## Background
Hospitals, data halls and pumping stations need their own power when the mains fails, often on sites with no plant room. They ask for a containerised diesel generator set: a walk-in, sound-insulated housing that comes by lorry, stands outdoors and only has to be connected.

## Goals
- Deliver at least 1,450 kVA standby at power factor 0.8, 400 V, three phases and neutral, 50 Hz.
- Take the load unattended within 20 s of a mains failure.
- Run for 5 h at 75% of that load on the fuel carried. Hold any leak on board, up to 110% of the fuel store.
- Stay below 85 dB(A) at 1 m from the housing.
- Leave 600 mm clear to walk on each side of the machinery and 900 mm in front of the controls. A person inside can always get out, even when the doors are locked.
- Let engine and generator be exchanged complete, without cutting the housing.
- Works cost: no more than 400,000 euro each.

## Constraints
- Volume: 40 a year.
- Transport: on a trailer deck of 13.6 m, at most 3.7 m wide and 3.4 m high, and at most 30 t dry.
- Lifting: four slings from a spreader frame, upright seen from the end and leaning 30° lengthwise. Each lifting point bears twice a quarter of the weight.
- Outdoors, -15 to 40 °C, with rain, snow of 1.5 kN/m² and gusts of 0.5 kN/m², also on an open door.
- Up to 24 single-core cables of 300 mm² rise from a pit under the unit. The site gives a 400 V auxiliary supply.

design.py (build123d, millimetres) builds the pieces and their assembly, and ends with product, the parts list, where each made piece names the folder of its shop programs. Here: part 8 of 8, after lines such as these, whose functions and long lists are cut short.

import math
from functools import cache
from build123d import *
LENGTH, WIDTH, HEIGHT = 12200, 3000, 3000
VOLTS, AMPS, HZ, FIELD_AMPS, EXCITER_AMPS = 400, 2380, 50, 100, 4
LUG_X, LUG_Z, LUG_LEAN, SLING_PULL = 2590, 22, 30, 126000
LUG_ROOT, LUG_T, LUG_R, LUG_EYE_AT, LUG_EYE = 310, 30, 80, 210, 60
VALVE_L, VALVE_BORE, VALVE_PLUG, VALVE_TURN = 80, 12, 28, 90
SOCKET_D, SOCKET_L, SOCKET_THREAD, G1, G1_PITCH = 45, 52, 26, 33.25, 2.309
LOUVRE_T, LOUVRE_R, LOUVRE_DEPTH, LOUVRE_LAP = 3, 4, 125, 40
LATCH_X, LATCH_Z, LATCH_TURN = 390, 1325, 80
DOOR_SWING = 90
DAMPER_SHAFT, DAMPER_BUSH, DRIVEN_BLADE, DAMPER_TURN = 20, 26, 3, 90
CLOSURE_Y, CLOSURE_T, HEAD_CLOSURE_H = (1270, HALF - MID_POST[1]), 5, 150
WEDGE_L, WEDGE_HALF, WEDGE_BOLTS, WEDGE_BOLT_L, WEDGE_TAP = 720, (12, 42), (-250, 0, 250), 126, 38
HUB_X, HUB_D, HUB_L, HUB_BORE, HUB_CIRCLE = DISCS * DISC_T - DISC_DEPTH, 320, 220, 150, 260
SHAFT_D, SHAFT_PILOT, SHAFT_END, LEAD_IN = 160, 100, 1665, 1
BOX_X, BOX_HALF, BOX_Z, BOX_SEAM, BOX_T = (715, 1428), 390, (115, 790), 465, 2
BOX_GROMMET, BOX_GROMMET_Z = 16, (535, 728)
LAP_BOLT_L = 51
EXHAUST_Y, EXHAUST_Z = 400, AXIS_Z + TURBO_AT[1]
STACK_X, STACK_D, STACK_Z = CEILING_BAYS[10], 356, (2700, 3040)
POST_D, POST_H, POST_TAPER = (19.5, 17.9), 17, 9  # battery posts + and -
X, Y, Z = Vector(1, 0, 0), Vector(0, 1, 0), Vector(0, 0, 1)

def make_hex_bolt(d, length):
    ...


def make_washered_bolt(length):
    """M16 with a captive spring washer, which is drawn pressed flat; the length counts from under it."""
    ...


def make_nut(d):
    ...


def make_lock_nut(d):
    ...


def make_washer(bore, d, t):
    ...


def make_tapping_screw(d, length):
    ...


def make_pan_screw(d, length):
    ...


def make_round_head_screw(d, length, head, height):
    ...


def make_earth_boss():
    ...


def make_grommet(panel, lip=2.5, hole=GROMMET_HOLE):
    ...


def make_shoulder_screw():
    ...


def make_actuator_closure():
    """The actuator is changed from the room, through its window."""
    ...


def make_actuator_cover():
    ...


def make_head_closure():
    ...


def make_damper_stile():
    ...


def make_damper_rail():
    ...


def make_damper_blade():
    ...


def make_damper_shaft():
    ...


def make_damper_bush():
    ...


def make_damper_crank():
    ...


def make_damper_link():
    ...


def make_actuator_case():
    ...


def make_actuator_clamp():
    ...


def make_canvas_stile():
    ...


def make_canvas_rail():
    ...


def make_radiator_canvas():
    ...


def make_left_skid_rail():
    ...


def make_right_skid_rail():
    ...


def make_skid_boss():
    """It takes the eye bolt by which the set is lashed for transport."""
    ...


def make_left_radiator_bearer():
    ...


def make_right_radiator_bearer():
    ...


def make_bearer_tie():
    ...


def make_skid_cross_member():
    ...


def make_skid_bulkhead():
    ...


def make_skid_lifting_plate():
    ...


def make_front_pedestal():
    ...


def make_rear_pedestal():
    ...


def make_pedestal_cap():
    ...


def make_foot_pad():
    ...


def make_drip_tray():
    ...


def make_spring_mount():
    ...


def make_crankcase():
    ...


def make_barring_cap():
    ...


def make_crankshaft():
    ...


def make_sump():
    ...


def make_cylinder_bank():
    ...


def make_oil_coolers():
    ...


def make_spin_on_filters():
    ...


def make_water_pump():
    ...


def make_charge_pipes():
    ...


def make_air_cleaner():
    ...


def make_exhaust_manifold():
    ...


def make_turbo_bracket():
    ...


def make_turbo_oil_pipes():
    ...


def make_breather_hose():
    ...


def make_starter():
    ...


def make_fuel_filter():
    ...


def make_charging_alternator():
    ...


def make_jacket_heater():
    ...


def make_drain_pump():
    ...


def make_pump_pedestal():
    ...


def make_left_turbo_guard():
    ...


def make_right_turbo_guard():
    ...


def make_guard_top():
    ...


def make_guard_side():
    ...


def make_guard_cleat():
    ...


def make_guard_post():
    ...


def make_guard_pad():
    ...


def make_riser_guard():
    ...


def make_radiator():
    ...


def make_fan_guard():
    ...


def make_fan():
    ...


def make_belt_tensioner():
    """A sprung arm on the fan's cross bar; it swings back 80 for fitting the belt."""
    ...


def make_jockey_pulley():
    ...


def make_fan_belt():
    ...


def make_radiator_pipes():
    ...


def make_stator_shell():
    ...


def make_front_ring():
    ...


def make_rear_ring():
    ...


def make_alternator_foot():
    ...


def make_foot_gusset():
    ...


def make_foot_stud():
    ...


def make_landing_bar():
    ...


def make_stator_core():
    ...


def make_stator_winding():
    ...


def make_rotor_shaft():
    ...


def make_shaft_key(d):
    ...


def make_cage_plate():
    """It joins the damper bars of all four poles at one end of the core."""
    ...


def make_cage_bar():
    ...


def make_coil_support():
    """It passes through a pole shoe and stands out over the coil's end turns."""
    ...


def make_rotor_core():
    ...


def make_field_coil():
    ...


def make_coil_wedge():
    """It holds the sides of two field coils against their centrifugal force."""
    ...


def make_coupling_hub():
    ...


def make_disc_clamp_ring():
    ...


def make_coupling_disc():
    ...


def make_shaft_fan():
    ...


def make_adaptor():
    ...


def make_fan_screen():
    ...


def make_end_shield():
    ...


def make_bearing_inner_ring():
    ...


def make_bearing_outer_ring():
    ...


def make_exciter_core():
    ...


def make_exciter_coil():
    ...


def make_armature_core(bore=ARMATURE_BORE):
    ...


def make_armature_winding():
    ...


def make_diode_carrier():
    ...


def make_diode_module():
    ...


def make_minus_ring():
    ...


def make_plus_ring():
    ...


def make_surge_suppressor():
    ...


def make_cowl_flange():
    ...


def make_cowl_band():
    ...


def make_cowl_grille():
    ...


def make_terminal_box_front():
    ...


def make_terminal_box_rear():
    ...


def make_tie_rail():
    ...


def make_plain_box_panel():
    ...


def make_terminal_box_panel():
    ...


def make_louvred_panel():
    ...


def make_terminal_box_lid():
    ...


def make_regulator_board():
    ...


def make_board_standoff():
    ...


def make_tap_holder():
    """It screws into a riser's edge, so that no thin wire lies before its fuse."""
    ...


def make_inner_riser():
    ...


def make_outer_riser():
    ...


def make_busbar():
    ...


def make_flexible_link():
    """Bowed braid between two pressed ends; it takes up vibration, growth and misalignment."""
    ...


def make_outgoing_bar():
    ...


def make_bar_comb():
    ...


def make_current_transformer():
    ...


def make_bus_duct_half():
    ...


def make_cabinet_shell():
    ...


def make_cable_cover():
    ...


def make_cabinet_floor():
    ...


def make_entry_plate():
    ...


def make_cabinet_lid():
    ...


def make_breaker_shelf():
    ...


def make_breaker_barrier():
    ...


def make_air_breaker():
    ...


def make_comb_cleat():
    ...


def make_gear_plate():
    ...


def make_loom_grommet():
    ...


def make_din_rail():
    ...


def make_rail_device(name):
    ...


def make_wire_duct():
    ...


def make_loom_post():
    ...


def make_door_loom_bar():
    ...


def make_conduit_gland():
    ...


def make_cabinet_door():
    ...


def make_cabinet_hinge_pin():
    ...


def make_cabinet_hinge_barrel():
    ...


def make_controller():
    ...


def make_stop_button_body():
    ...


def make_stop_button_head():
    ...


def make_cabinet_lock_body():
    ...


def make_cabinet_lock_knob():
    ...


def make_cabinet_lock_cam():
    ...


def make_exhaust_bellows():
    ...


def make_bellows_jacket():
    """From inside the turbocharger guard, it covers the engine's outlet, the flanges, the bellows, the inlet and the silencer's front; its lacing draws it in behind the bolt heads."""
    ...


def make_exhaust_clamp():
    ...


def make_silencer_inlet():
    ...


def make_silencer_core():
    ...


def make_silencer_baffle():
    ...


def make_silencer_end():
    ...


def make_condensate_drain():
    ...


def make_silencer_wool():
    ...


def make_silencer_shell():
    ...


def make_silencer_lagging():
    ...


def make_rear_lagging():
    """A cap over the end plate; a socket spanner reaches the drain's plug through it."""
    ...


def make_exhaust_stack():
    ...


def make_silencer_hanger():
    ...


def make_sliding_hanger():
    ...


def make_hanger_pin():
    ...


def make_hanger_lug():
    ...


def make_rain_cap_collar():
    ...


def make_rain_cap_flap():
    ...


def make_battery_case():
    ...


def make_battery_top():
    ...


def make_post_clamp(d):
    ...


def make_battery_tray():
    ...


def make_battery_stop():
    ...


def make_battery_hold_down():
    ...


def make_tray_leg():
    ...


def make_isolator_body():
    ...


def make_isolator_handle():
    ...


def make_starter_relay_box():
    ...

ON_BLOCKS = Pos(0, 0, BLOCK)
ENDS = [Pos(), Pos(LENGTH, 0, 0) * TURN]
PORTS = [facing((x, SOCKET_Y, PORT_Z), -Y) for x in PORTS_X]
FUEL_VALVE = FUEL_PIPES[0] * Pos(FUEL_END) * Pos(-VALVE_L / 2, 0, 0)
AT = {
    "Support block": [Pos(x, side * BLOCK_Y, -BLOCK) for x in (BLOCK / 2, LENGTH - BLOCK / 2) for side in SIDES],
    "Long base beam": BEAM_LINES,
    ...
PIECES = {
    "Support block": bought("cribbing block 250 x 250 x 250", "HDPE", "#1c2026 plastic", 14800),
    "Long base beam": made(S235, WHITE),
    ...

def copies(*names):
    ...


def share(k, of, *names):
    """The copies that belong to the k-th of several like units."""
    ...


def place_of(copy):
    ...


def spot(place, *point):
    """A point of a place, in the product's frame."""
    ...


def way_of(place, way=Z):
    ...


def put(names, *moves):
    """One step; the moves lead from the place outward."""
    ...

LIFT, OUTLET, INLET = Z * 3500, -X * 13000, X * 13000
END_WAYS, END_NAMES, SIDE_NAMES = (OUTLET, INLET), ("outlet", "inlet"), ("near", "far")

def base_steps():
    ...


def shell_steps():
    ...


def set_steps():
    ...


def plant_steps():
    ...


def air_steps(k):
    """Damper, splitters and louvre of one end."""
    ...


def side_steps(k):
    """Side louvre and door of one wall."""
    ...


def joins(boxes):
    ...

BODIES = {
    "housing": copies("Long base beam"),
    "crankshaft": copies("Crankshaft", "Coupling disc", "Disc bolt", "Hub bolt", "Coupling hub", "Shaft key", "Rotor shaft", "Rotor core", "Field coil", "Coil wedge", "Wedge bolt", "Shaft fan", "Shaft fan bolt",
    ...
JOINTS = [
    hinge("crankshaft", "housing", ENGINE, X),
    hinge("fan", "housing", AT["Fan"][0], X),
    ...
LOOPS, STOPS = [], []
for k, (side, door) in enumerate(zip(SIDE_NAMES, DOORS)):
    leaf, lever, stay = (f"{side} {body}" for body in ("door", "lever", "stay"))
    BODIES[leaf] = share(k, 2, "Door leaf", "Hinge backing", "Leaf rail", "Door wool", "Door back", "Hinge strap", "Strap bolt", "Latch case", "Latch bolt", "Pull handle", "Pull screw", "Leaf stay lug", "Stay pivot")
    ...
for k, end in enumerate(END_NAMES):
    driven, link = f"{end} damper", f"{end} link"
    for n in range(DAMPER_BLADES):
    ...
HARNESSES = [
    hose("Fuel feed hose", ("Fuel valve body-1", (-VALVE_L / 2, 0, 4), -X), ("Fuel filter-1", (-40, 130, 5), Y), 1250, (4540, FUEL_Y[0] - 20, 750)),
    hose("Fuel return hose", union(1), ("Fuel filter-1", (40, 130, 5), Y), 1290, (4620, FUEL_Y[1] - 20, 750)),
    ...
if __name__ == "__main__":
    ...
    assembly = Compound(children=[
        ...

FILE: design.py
        *[ON_BLOCKS * at * make_actuator_closure() for at in AT["Actuator closure"]],  # Actuator closure
        *[ON_BLOCKS * at * make_actuator_cover() for at in AT["Actuator cover"]],  # Actuator cover
        *[ON_BLOCKS * at * make_pan_screw(6, 10) for at in AT["Actuator cover screw"]],  # Actuator cover screw
        *[ON_BLOCKS * at * make_grommet(CLOSURE_T, 1) for at in AT["Closure grommet"]],  # Closure grommet
        *[ON_BLOCKS * at * make_head_closure() for at in AT["Head closure"]],  # Head closure
        *[ON_BLOCKS * at * make_damper_stile() for at in AT["Damper stile"]],  # Damper stile
        *[ON_BLOCKS * at * make_damper_rail() for at in AT["Damper rail"]],  # Damper rail
        *[ON_BLOCKS * at * make_damper_blade() for at in AT["Damper blade"]],  # Damper blade
        *[ON_BLOCKS * at * make_damper_shaft() for at in AT["Damper shaft"]],  # Damper shaft
        *[ON_BLOCKS * at * make_damper_bush() for at in AT["Damper bush"]],  # Damper bush
        *[ON_BLOCKS * at * make_damper_crank() for at in AT["Damper crank"]],  # Damper crank
        *[ON_BLOCKS * at * make_shoulder_screw() for at in AT["Crank pin"]],  # Crank pin
        *[ON_BLOCKS * at * make_damper_link() for at in AT["Damper link"]],  # Damper link
        *[ON_BLOCKS * at * make_actuator_case() for at in AT["Actuator case"]],  # Actuator case
        *[ON_BLOCKS * at * make_actuator_clamp() for at in AT["Actuator clamp"]],  # Actuator clamp
        *[ON_BLOCKS * at * make_hex_bolt(6, 16) for at in AT["Actuator screw"]],  # Actuator screw
        *[ON_BLOCKS * at * make_hex_bolt(6, 12) for at in AT["Damper screw"]],  # Damper screw
        *[ON_BLOCKS * at * make_canvas_stile() for at in AT["Canvas stile"]],  # Canvas stile
        *[ON_BLOCKS * at * make_canvas_rail() for at in AT["Canvas rail"]],  # Canvas rail
        *[ON_BLOCKS * at * make_radiator_canvas() for at in AT["Radiator canvas"]],  # Radiator canvas
        *[ON_BLOCKS * at * make_pan_screw(6, 10) for at in AT["Canvas screw"]],  # Canvas screw
        *[ON_BLOCKS * at * make_left_skid_rail() for at in AT["Left skid rail"]],  # Left skid rail
        *[ON_BLOCKS * at * make_right_skid_rail() for at in AT["Right skid rail"]],  # Right skid rail
        *[ON_BLOCKS * at * make_skid_boss() for at in AT["Skid boss"]],  # Skid boss
        *[ON_BLOCKS * at * make_left_radiator_bearer() for at in AT["Left radiator bearer"]],  # Left radiator bearer
        *[ON_BLOCKS * at * make_right_radiator_bearer() for at in AT["Right radiator bearer"]],  # Right radiator bearer
        *[ON_BLOCKS * at * make_bearer_tie() for at in AT["Bearer tie"]],  # Bearer tie
        *[ON_BLOCKS * at * make_skid_cross_member() for at in AT["Skid cross member"]],  # Skid cross member
        *[ON_BLOCKS * at * make_skid_bulkhead() for at in AT["Skid bulkhead"]],  # Skid bulkhead
        *[ON_BLOCKS * at * make_skid_lifting_plate() for at in AT["Skid lifting plate"]],  # Skid lifting plate
        *[ON_BLOCKS * at * make_pump_pedestal() for at in AT["Pump pedestal"]],  # Pump pedestal
        *[ON_BLOCKS * at * make_front_pedestal() for at in AT["Front pedestal"]],  # Front pedestal
        *[ON_BLOCKS * at * make_rear_pedestal() for at in AT["Rear pedestal"]],  # Rear pedestal
        *[ON_BLOCKS * at * make_pedestal_cap() for at in AT["Pedestal cap"]],  # Pedestal cap
        *[ON_BLOCKS * at * make_foot_pad() for at in AT["Foot pad"]],  # Foot pad
        *[ON_BLOCKS * at * make_drip_tray() for at in AT["Drip tray"]],  # Drip tray
        *[ON_BLOCKS * at * make_spring_mount() for at in AT["Spring mount"]],  # Spring mount
        *[ON_BLOCKS * at * make_hex_bolt(16, 30) for at in AT["Mount bolt"]],  # Mount bolt
        *[ON_BLOCKS * at * make_nut(20) for at in AT["Mount nut"]],  # Mount nut
        *[ON_BLOCKS * at * make_crankcase() for at in AT["Crankcase"]],  # Crankcase
        *[ON_BLOCKS * at * make_barring_cap() for at in AT["Barring cap"]],  # Barring cap
        *[ON_BLOCKS * at * make_crankshaft() for at in AT["Crankshaft"]],  # Crankshaft
        *[ON_BLOCKS * at * make_sump() for at in AT["Sump"]],  # Sump
        *[ON_BLOCKS * at * make_cylinder_bank() for at in AT["Cylinder bank"]],  # Cylinder bank
        *[ON_BLOCKS * at * make_oil_coolers() for at in AT["Oil coolers"]],  # Oil coolers
        *[ON_BLOCKS * at * make_spin_on_filters() for at in AT["Spin-on filters"]],  # Spin-on filters
        *[ON_BLOCKS * at * make_fuel_filter() for at in AT["Fuel filter"]],  # Fuel filter
        *[ON_BLOCKS * at * make_water_pump() for at in AT["Water pump"]],  # Water pump
        *[ON_BLOCKS * at * make_charge_pipes() for at in AT["Charge pipes"]],  # Charge pipes
        *[ON_BLOCKS * at * make_air_cleaner() for at in AT["Air cleaner"]],  # Air cleaner
        *[ON_BLOCKS * at * make_exhaust_manifold() for at in AT["Exhaust manifold"]],  # Exhaust manifold
        *[ON_BLOCKS * at * make_turbo_bracket() for at in AT["Turbo bracket"]],  # Turbo bracket
        *[ON_BLOCKS * at * make_turbo_oil_pipes() for at in AT["Turbo oil pipes"]],  # Turbo oil pipes
        *[ON_BLOCKS * at * make_breather_hose() for at in AT["Breather hose"]],  # Breather hose
        *[ON_BLOCKS * at * make_starter() for at in AT["Starter"]],  # Starter
        *[ON_BLOCKS * at * make_charging_alternator() for at in AT["Charging alternator"]],  # Charging alternator
        *[ON_BLOCKS * at * make_jacket_heater() for at in AT["Jacket heater"]],  # Jacket heater
        *[ON_BLOCKS * at * make_hex_bolt(20, 50) for at in AT["Engine bolt"]],  # Engine bolt
        *[ON_BLOCKS * at * make_drain_pump() for at in AT["Drain pump"]],  # Drain pump
        *[ON_BLOCKS * at * make_hex_bolt(8, 20) for at in AT["Pump bolt"]],  # Pump bolt
        *[ON_BLOCKS * at * make_left_turbo_guard() for at in AT["Left turbo guard"]],  # Left turbo guard
        *[ON_BLOCKS * at * make_right_turbo_guard() for at in AT["Right turbo guard"]],  # Right turbo guard
        *[ON_BLOCKS * at * make_guard_top() for at in AT["Guard top"]],  # Guard top
        *[ON_BLOCKS * at * make_guard_side() for at in AT["Guard side"]],  # Guard side
        *[ON_BLOCKS * at * make_guard_cleat() for at in AT["Guard cleat"]],  # Guard cleat
        *[ON_BLOCKS * at * make_guard_post() for at in AT["Guard post"]],  # Guard post
        *[ON_BLOCKS * at * make_guard_pad() for at in AT["Guard pad"]],  # Guard pad
        *[ON_BLOCKS * at * make_riser_guard() for at in AT["Riser guard"]],  # Riser guard
        *[ON_BLOCKS * at * make_tapping_screw(4.8, 13) for at in AT["Riser guard screw"]],  # Riser guard screw
        *[ON_BLOCKS * at * make_hex_bolt(8, 12) for at in AT["Guard side bolt"]],  # Guard side bolt
        *[ON_BLOCKS * at * make_hex_bolt(10, 60) for at in AT["Guard foot bolt"]],  # Guard foot bolt
        *[ON_BLOCKS * at * make_radiator() for at in AT["Radiator"]],  # Radiator
        *[ON_BLOCKS * at * make_fan_guard() for at in AT["Fan guard"]],  # Fan guard
        *[ON_BLOCKS * at * make_fan() for at in AT["Fan"]],  # Fan
        *[ON_BLOCKS * at * make_belt_tensioner() for at in AT["Belt tensioner"]],  # Belt tensioner
        *[ON_BLOCKS * at * make_jockey_pulley() for at in AT["Jockey pulley"]],  # Jockey pulley
        *[ON_BLOCKS * at * make_radiator_pipes() for at in AT["Radiator pipes"]],  # Radiator pipes
        *[ON_BLOCKS * at * make_fan_belt() for at in AT["Fan belt"]],  # Fan belt
        *[ON_BLOCKS * at * make_hex_bolt(20, 50) for at in AT["Radiator bolt"]],  # Radiator bolt
        *[ON_BLOCKS * at * make_nut(20) for at in AT["Radiator nut"]],  # Radiator nut
        *[ON_BLOCKS * at * make_stator_shell() for at in AT["Stator shell"]],  # Stator shell
        *[ON_BLOCKS * at * make_front_ring() for at in AT["Front ring"]],  # Front ring
        *[ON_BLOCKS * at * make_rear_ring() for at in AT["Rear ring"]],  # Rear ring
        *[ON_BLOCKS * at * make_alternator_foot() for at in AT["Alternator foot"]],  # Alternator foot
        *[ON_BLOCKS * at * make_foot_gusset() for at in AT["Foot gusset"]],  # Foot gusset
        *[ON_BLOCKS * at * make_foot_stud() for at in AT["Foot stud"]],  # Foot stud
        *[ON_BLOCKS * at * make_washer(25, 44, 4) for at in AT["Foot washer"]],  # Foot washer
        *[ON_BLOCKS * at * make_lock_nut(24) for at in AT["Foot nut"]],  # Foot nut
        *[ON_BLOCKS * at * make_earth_boss() for at in AT["Shell boss"]],  # Shell boss
        *[ON_BLOCKS * at * make_hex_bolt(12, 16) for at in AT["Star point bolt"]],  # Star point bolt
        *[ON_BLOCKS * at * make_hex_bolt(12, 16) for at in AT["Frame earth bolt"]],  # Frame earth bolt
        *[ON_BLOCKS * at * make_landing_bar() for at in AT["Landing bar"]],  # Landing bar
        *[ON_BLOCKS * at * make_stator_core() for at in AT["Stator core"]],  # Stator core
        *[ON_BLOCKS * at * make_stator_winding() for at in AT["Stator winding"]],  # Stator winding
        *[ON_BLOCKS * at * make_rotor_shaft() for at in AT["Rotor shaft"]],  # Rotor shaft
        *[ON_BLOCKS * at * make_shaft_key(HUB_BORE) for at in AT["Shaft key"]],  # Shaft key
        *[ON_BLOCKS * at * make_shaft_key(SHAFT_D) for at in AT["Core key"]],  # Core key
        *[ON_BLOCKS * at * make_rotor_core() for at in AT["Rotor core"]],  # Rotor core
        *[ON_BLOCKS * at * make_cage_plate() for at in AT["Cage plate"]],  # Cage plate
        *[ON_BLOCKS * at * make_cage_bar() for at in AT["Cage bar"]],  # Cage bar
        *[ON_BLOCKS * at * make_coil_support() for at in AT["Coil support"]],  # Coil support
        *[ON_BLOCKS * at * make_field_coil() for at in AT["Field coil"]],  # Field coil
        *[ON_BLOCKS * at * make_coil_wedge() for at in AT["Coil wedge"]],  # Coil wedge
        *[ON_BLOCKS * at * make_washered_bolt(WEDGE_BOLT_L) for at in AT["Wedge bolt"]],  # Wedge bolt
        *[ON_BLOCKS * at * make_coupling_hub() for at in AT["Coupling hub"]],  # Coupling hub
        *[ON_BLOCKS * at * make_coupling_disc() for at in AT["Coupling disc"]],  # Coupling disc
        *[ON_BLOCKS * at * make_disc_clamp_ring() for at in AT["Disc clamp ring"]],  # Disc clamp ring
        *[ON_BLOCKS * at * make_hex_bolt(24, 60) for at in AT["Hub bolt"]],  # Hub bolt
        *[ON_BLOCKS * at * make_hex_bolt(16, 35) for at in AT["Disc bolt"]],  # Disc bolt
        *[ON_BLOCKS * at * make_shaft_fan() for at in AT["Shaft fan"]],  # Shaft fan
        *[ON_BLOCKS * at * make_hex_bolt(12, 30) for at in AT["Shaft fan bolt"]],  # Shaft fan bolt
        *[ON_BLOCKS * at * make_adaptor() for at in AT["Adaptor"]],  # Adaptor
        *[ON_BLOCKS * at * make_hex_bolt(12, 50) for at in AT["Housing bolt"]],  # Housing bolt
        *[ON_BLOCKS * at * make_hex_bolt(12, 50) for at in AT["Adaptor bolt"]],  # Adaptor bolt
        *[ON_BLOCKS * at * make_fan_screen() for at in AT["Fan screen"]],  # Fan screen
        *[ON_BLOCKS * at * make_hex_bolt(6, 12) for at in AT["Screen bolt"]],  # Screen bolt
        *[ON_BLOCKS * at * make_hex_bolt(6, 12) for at in AT["Screen screw"]],  # Screen screw
        *[ON_BLOCKS * at * make_nut(6) for at in AT["Screen nut"]],  # Screen nut
        *[ON_BLOCKS * at * make_end_shield() for at in AT["End shield"]],  # End shield
        *[ON_BLOCKS * at * make_hex_bolt(12, 50) for at in AT["Shield bolt"]],  # Shield bolt
        *[ON_BLOCKS * at * make_bearing_inner_ring() for at in AT["Bearing inner ring"]],  # Bearing inner ring
        *[ON_BLOCKS * at * make_bearing_outer_ring() for at in AT["Bearing outer ring"]],  # Bearing outer ring
        *[ON_BLOCKS * at * make_exciter_core() for at in AT["Exciter core"]],  # Exciter core
        *[ON_BLOCKS * at * make_exciter_coil() for at in AT["Exciter coil"]],  # Exciter coil
        *[ON_BLOCKS * at * make_hex_bolt(10, 90) for at in AT["Exciter bolt"]],  # Exciter bolt
        *[ON_BLOCKS * at * make_armature_core() for at in AT["Armature core"]],  # Armature core
        *[ON_BLOCKS * at * make_armature_winding() for at in AT["Armature winding"]],  # Armature winding
        *[ON_BLOCKS * at * make_diode_carrier() for at in AT["Diode carrier"]],  # Diode carrier
        *[ON_BLOCKS * at * make_hex_bolt(8, 90) for at in AT["Carrier bolt"]],  # Carrier bolt
        *[ON_BLOCKS * at * make_diode_module() for at in AT["Diode module"]],  # Diode module
        *[ON_BLOCKS * at * make_round_head_screw(6, 16, 10, 6) for at in AT["Diode screw"]],  # Diode screw
        *[ON_BLOCKS * at * make_minus_ring() for at in AT["Minus ring"]],  # Minus ring
        *[ON_BLOCKS * at * make_plus_ring() for at in AT["Plus ring"]],  # Plus ring
        *[ON_BLOCKS * at * make_pan_screw(5, 10) for at in AT["Rectifier screw"]],  # Rectifier screw
        *[ON_BLOCKS * at * make_surge_suppressor() for at in AT["Surge suppressor"]],  # Surge suppressor
        *[ON_BLOCKS * at * make_cowl_flange() for at in AT["Cowl flange"]],  # Cowl flange
        *[ON_BLOCKS * at * make_cowl_band() for at in AT["Cowl band"]],  # Cowl band
        *[ON_BLOCKS * at * make_cowl_grille() for at in AT["Cowl grille"]],  # Cowl grille
        *[ON_BLOCKS * at * make_terminal_box_front() for at in AT["Terminal box front"]],  # Terminal box front
        *[ON_BLOCKS * at * make_terminal_box_rear() for at in AT["Terminal box rear"]],  # Terminal box rear
        *[ON_BLOCKS * at * make_tie_rail() for at in AT["Tie rail"]],  # Tie rail
        *[ON_BLOCKS * at * make_terminal_box_panel() for at in AT["Terminal box panel"]],  # Terminal box panel
        *[ON_BLOCKS * at * make_plain_box_panel() for at in AT["Plain box panel"]],  # Plain box panel
        *[ON_BLOCKS * at * make_grommet(BOX_T, 1.5, BOX_GROMMET) for at in AT["Box grommet"]],  # Box grommet
        *[ON_BLOCKS * at * make_louvred_panel() for at in AT["Louvred panel"]],  # Louvred panel
        *[ON_BLOCKS * at * make_terminal_box_lid() for at in AT["Terminal box lid"]],  # Terminal box lid
        *[ON_BLOCKS * at * make_hex_bolt(6, 12) for at in AT["Box screw"]],  # Box screw
        *[ON_BLOCKS * at * make_regulator_board() for at in AT["Regulator board"]],  # Regulator board
        *[ON_BLOCKS * at * make_board_standoff() for at in AT["Board standoff"]],  # Board standoff
        *[ON_BLOCKS * at * make_pan_screw(4, 10) for at in AT["Board screw"]],  # Board screw
        *[ON_BLOCKS * at * make_inner_riser() for at in AT["Inner riser"]],  # Inner riser
        *[ON_BLOCKS * at * make_outer_riser() for at in AT["Outer riser"]],  # Outer riser
        *[ON_BLOCKS * at * make_busbar() for at in AT["Busbar"]],  # Busbar
        *[ON_BLOCKS * at * make_flexible_link() for at in AT["Flexible link"]],  # Flexible link
        *[ON_BLOCKS * at * make_tap_holder() for at in AT["Sensing fuse"]],  # Sensing fuse
        *[ON_BLOCKS * at * make_tap_holder() for at in AT["Neutral tap"]],  # Neutral tap
        *[ON_BLOCKS * at * make_outgoing_bar() for at in AT["Outgoing bar"]],  # Outgoing bar
        *[ON_BLOCKS * at * make_washered_bolt(LAP_BOLT_L) for at in AT["Lap bolt"]],  # Lap bolt
        *[ON_BLOCKS * at * make_nut(16) for at in AT["Lap nut"]],  # Lap nut
        *[ON_BLOCKS * at * make_bar_comb() for at in AT["Bar comb"]],  # Bar comb
        *[ON_BLOCKS * at * make_pan_screw(5, 16) for at in AT["Comb screw"]],  # Comb screw
        *[ON_BLOCKS * at * make_current_transformer() for at in AT["Current transformer"]],  # Current transformer
        *[ON_BLOCKS * at * make_pan_screw(5, 20) for at in AT["Transformer screw"]],  # Transformer screw
        *[ON_BLOCKS * at * make_bus_duct_half() for at in AT["Bus duct half"]],  # Bus duct half
        *[ON_BLOCKS * at * make_cabinet_shell() for at in AT["Cabinet shell"]],  # Cabinet shell
        *[ON_BLOCKS * at * make_cabinet_floor() for at in AT["Cabinet floor"]],  # Cabinet floor
        *[ON_BLOCKS * at * make_hex_bolt(12, 20) for at in AT["Cabinet bolt"]],  # Cabinet bolt
        *[ON_BLOCKS * at * make_entry_plate() for at in AT["Entry plate"]],  # Entry plate
        *[ON_BLOCKS * at * make_hex_bolt(6, 12) for at in AT["Entry plate bolt"]],  # Entry plate bolt
        *[ON_BLOCKS * at * make_cabinet_lid() for at in AT["Cabinet lid"]],  # Cabinet lid
        *[ON_BLOCKS * at * make_tapping_screw(4.8, 13) for at in AT["Cabinet lid screw"]],  # Cabinet lid screw
        *[ON_BLOCKS * at * make_cable_cover() for at in AT["Cable cover"]],  # Cable cover
        *[ON_BLOCKS * at * make_tapping_screw(4.8, 13) for at in AT["Cable cover screw"]],  # Cable cover screw
        *[ON_BLOCKS * at * make_breaker_shelf() for at in AT["Breaker shelf"]],  # Breaker shelf
        *[ON_BLOCKS * at * make_breaker_barrier() for at in AT["Breaker barrier"]],  # Breaker barrier
        *[ON_BLOCKS * at * make_air_breaker() for at in AT["Air breaker"]],  # Air breaker
        *[ON_BLOCKS * at * make_hex_bolt(10, 20) for at in AT["Breaker bolt"]],  # Breaker bolt
        *[ON_BLOCKS * at * make_comb_cleat() for at in AT["Comb cleat"]],  # Comb cleat
        *[ON_BLOCKS * at * make_gear_plate() for at in AT["Gear plate"]],  # Gear plate
        *[ON_BLOCKS * at * make_loom_grommet() for at in AT["Loom grommet"]],  # Loom grommet
        *[ON_BLOCKS * at * make_din_rail() for at in AT["DIN rail"]],  # DIN rail
        *[ON_BLOCKS * at * make_tapping_screw(4.8, 13) for at in AT["Rail screw"]],  # Rail screw
        *[ON_BLOCKS * at * make_rail_device("Battery charger") for at in AT["Battery charger"]],  # Battery charger
        *[ON_BLOCKS * at * make_rail_device("Supply isolator") for at in AT["Supply isolator"]],  # Supply isolator
        *[ON_BLOCKS * at * make_rail_device("Heater breaker") for at in AT["Heater breaker"]],  # Heater breaker
        *[ON_BLOCKS * at * make_rail_device("Auxiliary breaker") for at in AT["Auxiliary breaker"]],  # Auxiliary breaker
        *[ON_BLOCKS * at * make_rail_device("Heater contactor") for at in AT["Heater contactor"]],  # Heater contactor
        *[ON_BLOCKS * at * make_rail_device("Stop relay") for at in AT["Stop relay"]],  # Stop relay
        *[ON_BLOCKS * at * make_rail_device("Interface relay") for at in AT["Interface relay"]],  # Interface relay
        *[ON_BLOCKS * at * make_rail_device("Speed governor") for at in AT["Speed governor"]],  # Speed governor
        *[ON_BLOCKS * at * make_rail_device("Terminal row") for at in AT["Terminal row"]],  # Terminal row
        *[ON_BLOCKS * at * make_rail_device("Earth terminals") for at in AT["Earth terminals"]],  # Earth terminals
        *[ON_BLOCKS * at * make_wire_duct() for at in AT["Wire duct"]],  # Wire duct
        *[ON_BLOCKS * at * make_loom_post() for at in AT["Loom post"]],  # Loom post
        *[ON_BLOCKS * at * make_hex_bolt(12, 30) for at in AT["Bonding bolt"]],  # Bonding bolt
        *[ON_BLOCKS * at * make_nut(12) for at in AT["Bonding nut"]],  # Bonding nut
        *[ON_BLOCKS * at * make_conduit_gland() for at in AT["Conduit gland"]],  # Conduit gland
        *[ON_BLOCKS * at * make_cabinet_door() for at in AT["Cabinet door"]],  # Cabinet door
        *[ON_BLOCKS * at * make_door_loom_bar() for at in AT["Door loom bar"]],  # Door loom bar
        *[ON_BLOCKS * at * make_hex_bolt(6, 12) for at in AT["Door earth bolt"]],  # Door earth bolt
        *[ON_BLOCKS * at * make_cabinet_hinge_pin() for at in AT["Cabinet hinge pin"]],  # Cabinet hinge pin
        *[ON_BLOCKS * at * make_cabinet_hinge_barrel() for at in AT["Cabinet hinge barrel"]],  # Cabinet hinge barrel
        *[ON_BLOCKS * at * make_controller() for at in AT["Controller"]],  # Controller
        *[ON_BLOCKS * at * make_stop_button_body() for at in AT["Stop button body"]],  # Stop button body
        *[ON_BLOCKS * at * make_stop_button_head() for at in AT["Stop button head"]],  # Stop button head
        *[ON_BLOCKS * at * make_cabinet_lock_body() for at in AT["Cabinet lock body"]],  # Cabinet lock body
        *[ON_BLOCKS * at * make_cabinet_lock_knob() for at in AT["Cabinet lock knob"]],  # Cabinet lock knob
        *[ON_BLOCKS * at * make_cabinet_lock_cam() for at in AT["Cabinet lock cam"]],  # Cabinet lock cam
        *[ON_BLOCKS * at * make_hex_bolt(6, 12) for at in AT["Cam bolt"]],  # Cam bolt
        *[ON_BLOCKS * at * make_exhaust_bellows() for at in AT["Exhaust bellows"]],  # Exhaust bellows
        *[ON_BLOCKS * at * make_hex_bolt(12, 30) for at in AT["Bellows bolt"]],  # Bellows bolt
        *[ON_BLOCKS * at * make_bellows_jacket() for at in AT["Bellows jacket"]],  # Bellows jacket
        *[ON_BLOCKS * at * make_exhaust_clamp() for at in AT["Exhaust clamp"]],  # Exhaust clamp
        *[ON_BLOCKS * at * make_silencer_inlet() for at in AT["Silencer inlet"]],  # Silencer inlet
        *[ON_BLOCKS * at * make_silencer_core() for at in AT["Silencer core"]],  # Silencer core
        *[ON_BLOCKS * at * make_silencer_baffle() for at in AT["Silencer baffle"]],  # Silencer baffle
        *[ON_BLOCKS * at * make_silencer_end() for at in AT["Silencer end"]],  # Silencer end
        *[ON_BLOCKS * at * make_condensate_drain() for at in AT["Condensate drain"]],  # Condensate drain
        *[ON_BLOCKS * at * make_silencer_wool() for at in AT["Silencer wool"]],  # Silencer wool
        *[ON_BLOCKS * at * make_silencer_shell() for at in AT["Silencer shell"]],  # Silencer shell
        *[ON_BLOCKS * at * make_silencer_lagging() for at in AT["Silencer lagging"]],  # Silencer lagging
        *[ON_BLOCKS * at * make_rear_lagging() for at in AT["Rear lagging"]],  # Rear lagging
        *[ON_BLOCKS * at * make_exhaust_stack() for at in AT["Exhaust stack"]],  # Exhaust stack
        *[ON_BLOCKS * at * make_silencer_hanger() for at in AT["Silencer hanger"]],  # Silencer hanger
        *[ON_BLOCKS * at * make_sliding_hanger() for at in AT["Sliding hanger"]],  # Sliding hanger
        *[ON_BLOCKS * at * make_hanger_lug() for at in AT["Hanger lug"]],  # Hanger lug
        *[ON_BLOCKS * at * make_hex_bolt(12, 30) for at in AT["Hanger bolt"]],  # Hanger bolt
        *[ON_BLOCKS * at * make_hanger_pin() for at in AT["Hanger pin"]],  # Hanger pin
        *[ON_BLOCKS * at * make_rain_cap_collar() for at in AT["Rain cap collar"]],  # Rain cap collar
        *[ON_BLOCKS * at * make_rain_cap_flap() for at in AT["Rain cap flap"]],  # Rain cap flap
        *[ON_BLOCKS * at * make_battery_case() for at in AT["Battery case"]],  # Battery case
        *[ON_BLOCKS * at * make_battery_top() for at in AT["Battery top"]],  # Battery top
        *[ON_BLOCKS * at * make_post_clamp(POST_D[0]) for at in AT["Plus clamp"]],  # Plus clamp
        *[ON_BLOCKS * at * make_post_clamp(POST_D[1]) for at in AT["Minus clamp"]],  # Minus clamp
        *[ON_BLOCKS * at * make_battery_tray() for at in AT["Battery tray"]],  # Battery tray
        *[ON_BLOCKS * at * make_battery_stop() for at in AT["Battery stop"]],  # Battery stop
        *[ON_BLOCKS * at * make_tray_leg() for at in AT["Tray leg"]],  # Tray leg
        *[ON_BLOCKS * at * make_hex_bolt(8, 12) for at in AT["Tray bolt"]],  # Tray bolt
        *[ON_BLOCKS * at * make_battery_hold_down() for at in AT["Battery hold-down"]],  # Battery hold-down
        *[ON_BLOCKS * at * make_hex_bolt(6, 12) for at in AT["Hold-down bolt"]],  # Hold-down bolt
        *[ON_BLOCKS * at * make_isolator_body() for at in AT["Isolator body"]],  # Isolator body
        *[ON_BLOCKS * at * make_isolator_handle() for at in AT["Isolator handle"]],  # Isolator handle
        *[ON_BLOCKS * at * make_starter_relay_box() for at in AT["Starter relay box"]],  # Starter relay box
        *[ON_BLOCKS * at * make_pan_screw(6, 16) for at in AT["Relay box screw"]],  # Relay box screw
    ])
    bounds = [(tuple(box.min), tuple(box.max)) for box in (child.bounding_box(optimal=False) for child in assembly.children)]

    product = {
        "name": "Containerised diesel generator set, 1650 kVA",
        "yearly": 40,
        "pieces": {name: entry if "bought" in entry else {"folder": name.lower().replace(" ", "_").replace("-", "_"), **entry} for name, entry in PIECES.items()},
        "bodies": BODIES,
        "joins": joins(dict(zip(copies(*AT), bounds))),
        "joints": JOINTS,
        "stops": STOPS,
        "loops": LOOPS,
        "couples": [{"follows": "fan", "drive": "crankshaft", "between": ["Fan-1", "Crankshaft-1"], "belt": "Fan belt-1"},
                    {"follows": "jockey", "drive": "crankshaft", "between": ["Jockey pulley-1", "Crankshaft-1"], "belt": "Fan belt-1", "crossed": True}],
        "drives": [
            {"joint": "crankshaft", "by": ["Crankcase-1", "Crankshaft-1"], "rated": 9300, "peak": 9300, "speed": 9000, "brake": False},
            *({"joint": f"{end} damper", "by": share(k, 2, "Actuator case", "Actuator clamp"), "rated": 40, "peak": 40, "speed": 9, "brake": False} for k, end in enumerate(END_NAMES)),
        ],
        "tools": [],  # it carries no work; its output is the current at the outgoing bars
        "order": sum([set_steps(), base_steps(), shell_steps(), plant_steps(), side_steps(0), side_steps(1), air_steps(0), air_steps(1), put(copies("Support block"), -LIFT)], []),
        "harnesses": HARNESSES,
        "show": [
            {"move": {"near lever": LATCH_TURN, "far lever": LATCH_TURN}, "seconds": 0.5},
            {"move": {"near door": DOOR_SWING, "far door": DOOR_SWING}, "seconds": 1.5},
            {"move": {"outlet damper": DAMPER_TURN, "inlet damper": DAMPER_TURN}, "seconds": 1},
            {"move": {"crankshaft": 360, "rain flap": 80}, "seconds": 1},
            {"move": {"crankshaft": 1800}, "seconds": 2.5, "steady": True},
        ],
        "spec": {
            "size": [LENGTH + 2 * LOUVRE_T, WIDTH + 4 * LUG_R, None],
            "grams": 25750000,
            "volts": VOLTS, "amps": AMPS, "hz": HZ, "watts": 1320000, "ka": 20, "watts_lost": 58000, "cooling": "IC01", "ip": 23,
            "loads": [{"on": lug, "newtons": SLING_PULL, "way": way_of(place_of(lug), X), "at": spot(place_of(lug), LUG_EYE_AT + LUG_EYE / 2, LUG_R, 0)} for lug in copies("Lifting lug")],
            "flows": [
                {"of": "diesel", "in": spot(PORTS[3], 0, 0, 5 - SOCKET_L), "out": spot(FUEL_VALVE, 5 - VALVE_L / 2, 0, 0), "open": {"fuel valve": 0}, "shut": {"fuel valve": VALVE_TURN}, "bore": 10},
                {"of": "air", "in": spot(ENDS[1], 0, 300, HEIGHT / 2), "out": spot(ENDS[0], 0, 300, HEIGHT / 2), "open": {f"{end} damper": DAMPER_TURN for end in END_NAMES}},
                {"of": "exhaust gas", "in": spot(AT["Silencer inlet"][0], 10, 0, 0), "out": spot(Pos(), STACK_X, EXHAUST_Y, STACK_Z[1] - 10), "open": {"rain flap": 80}},
            ],
            "mates": [["Coupling disc-1", "SAE disc 18"], ["Crankshaft-1", "SAE flywheel 18"], ["Adaptor-1", "SAE adaptor 00"], ["Outgoing bar-1", "bar end 100"], ["Current transformer-1", "CT window 100x15"],
                      ["DIN rail-1", "DIN rail"], ["Auxiliary breaker-1", "DIN foot"], ["Cabinet door-1", "22 mm hole"], ["Cabinet shell-1", "gland hole M40"], ["Diode carrier-1", "sink 34"],
                      ["Battery top-1", "battery post +"], ["Battery top-1", "battery post -"], ["Port socket-1", "G1"]],
        },
    }
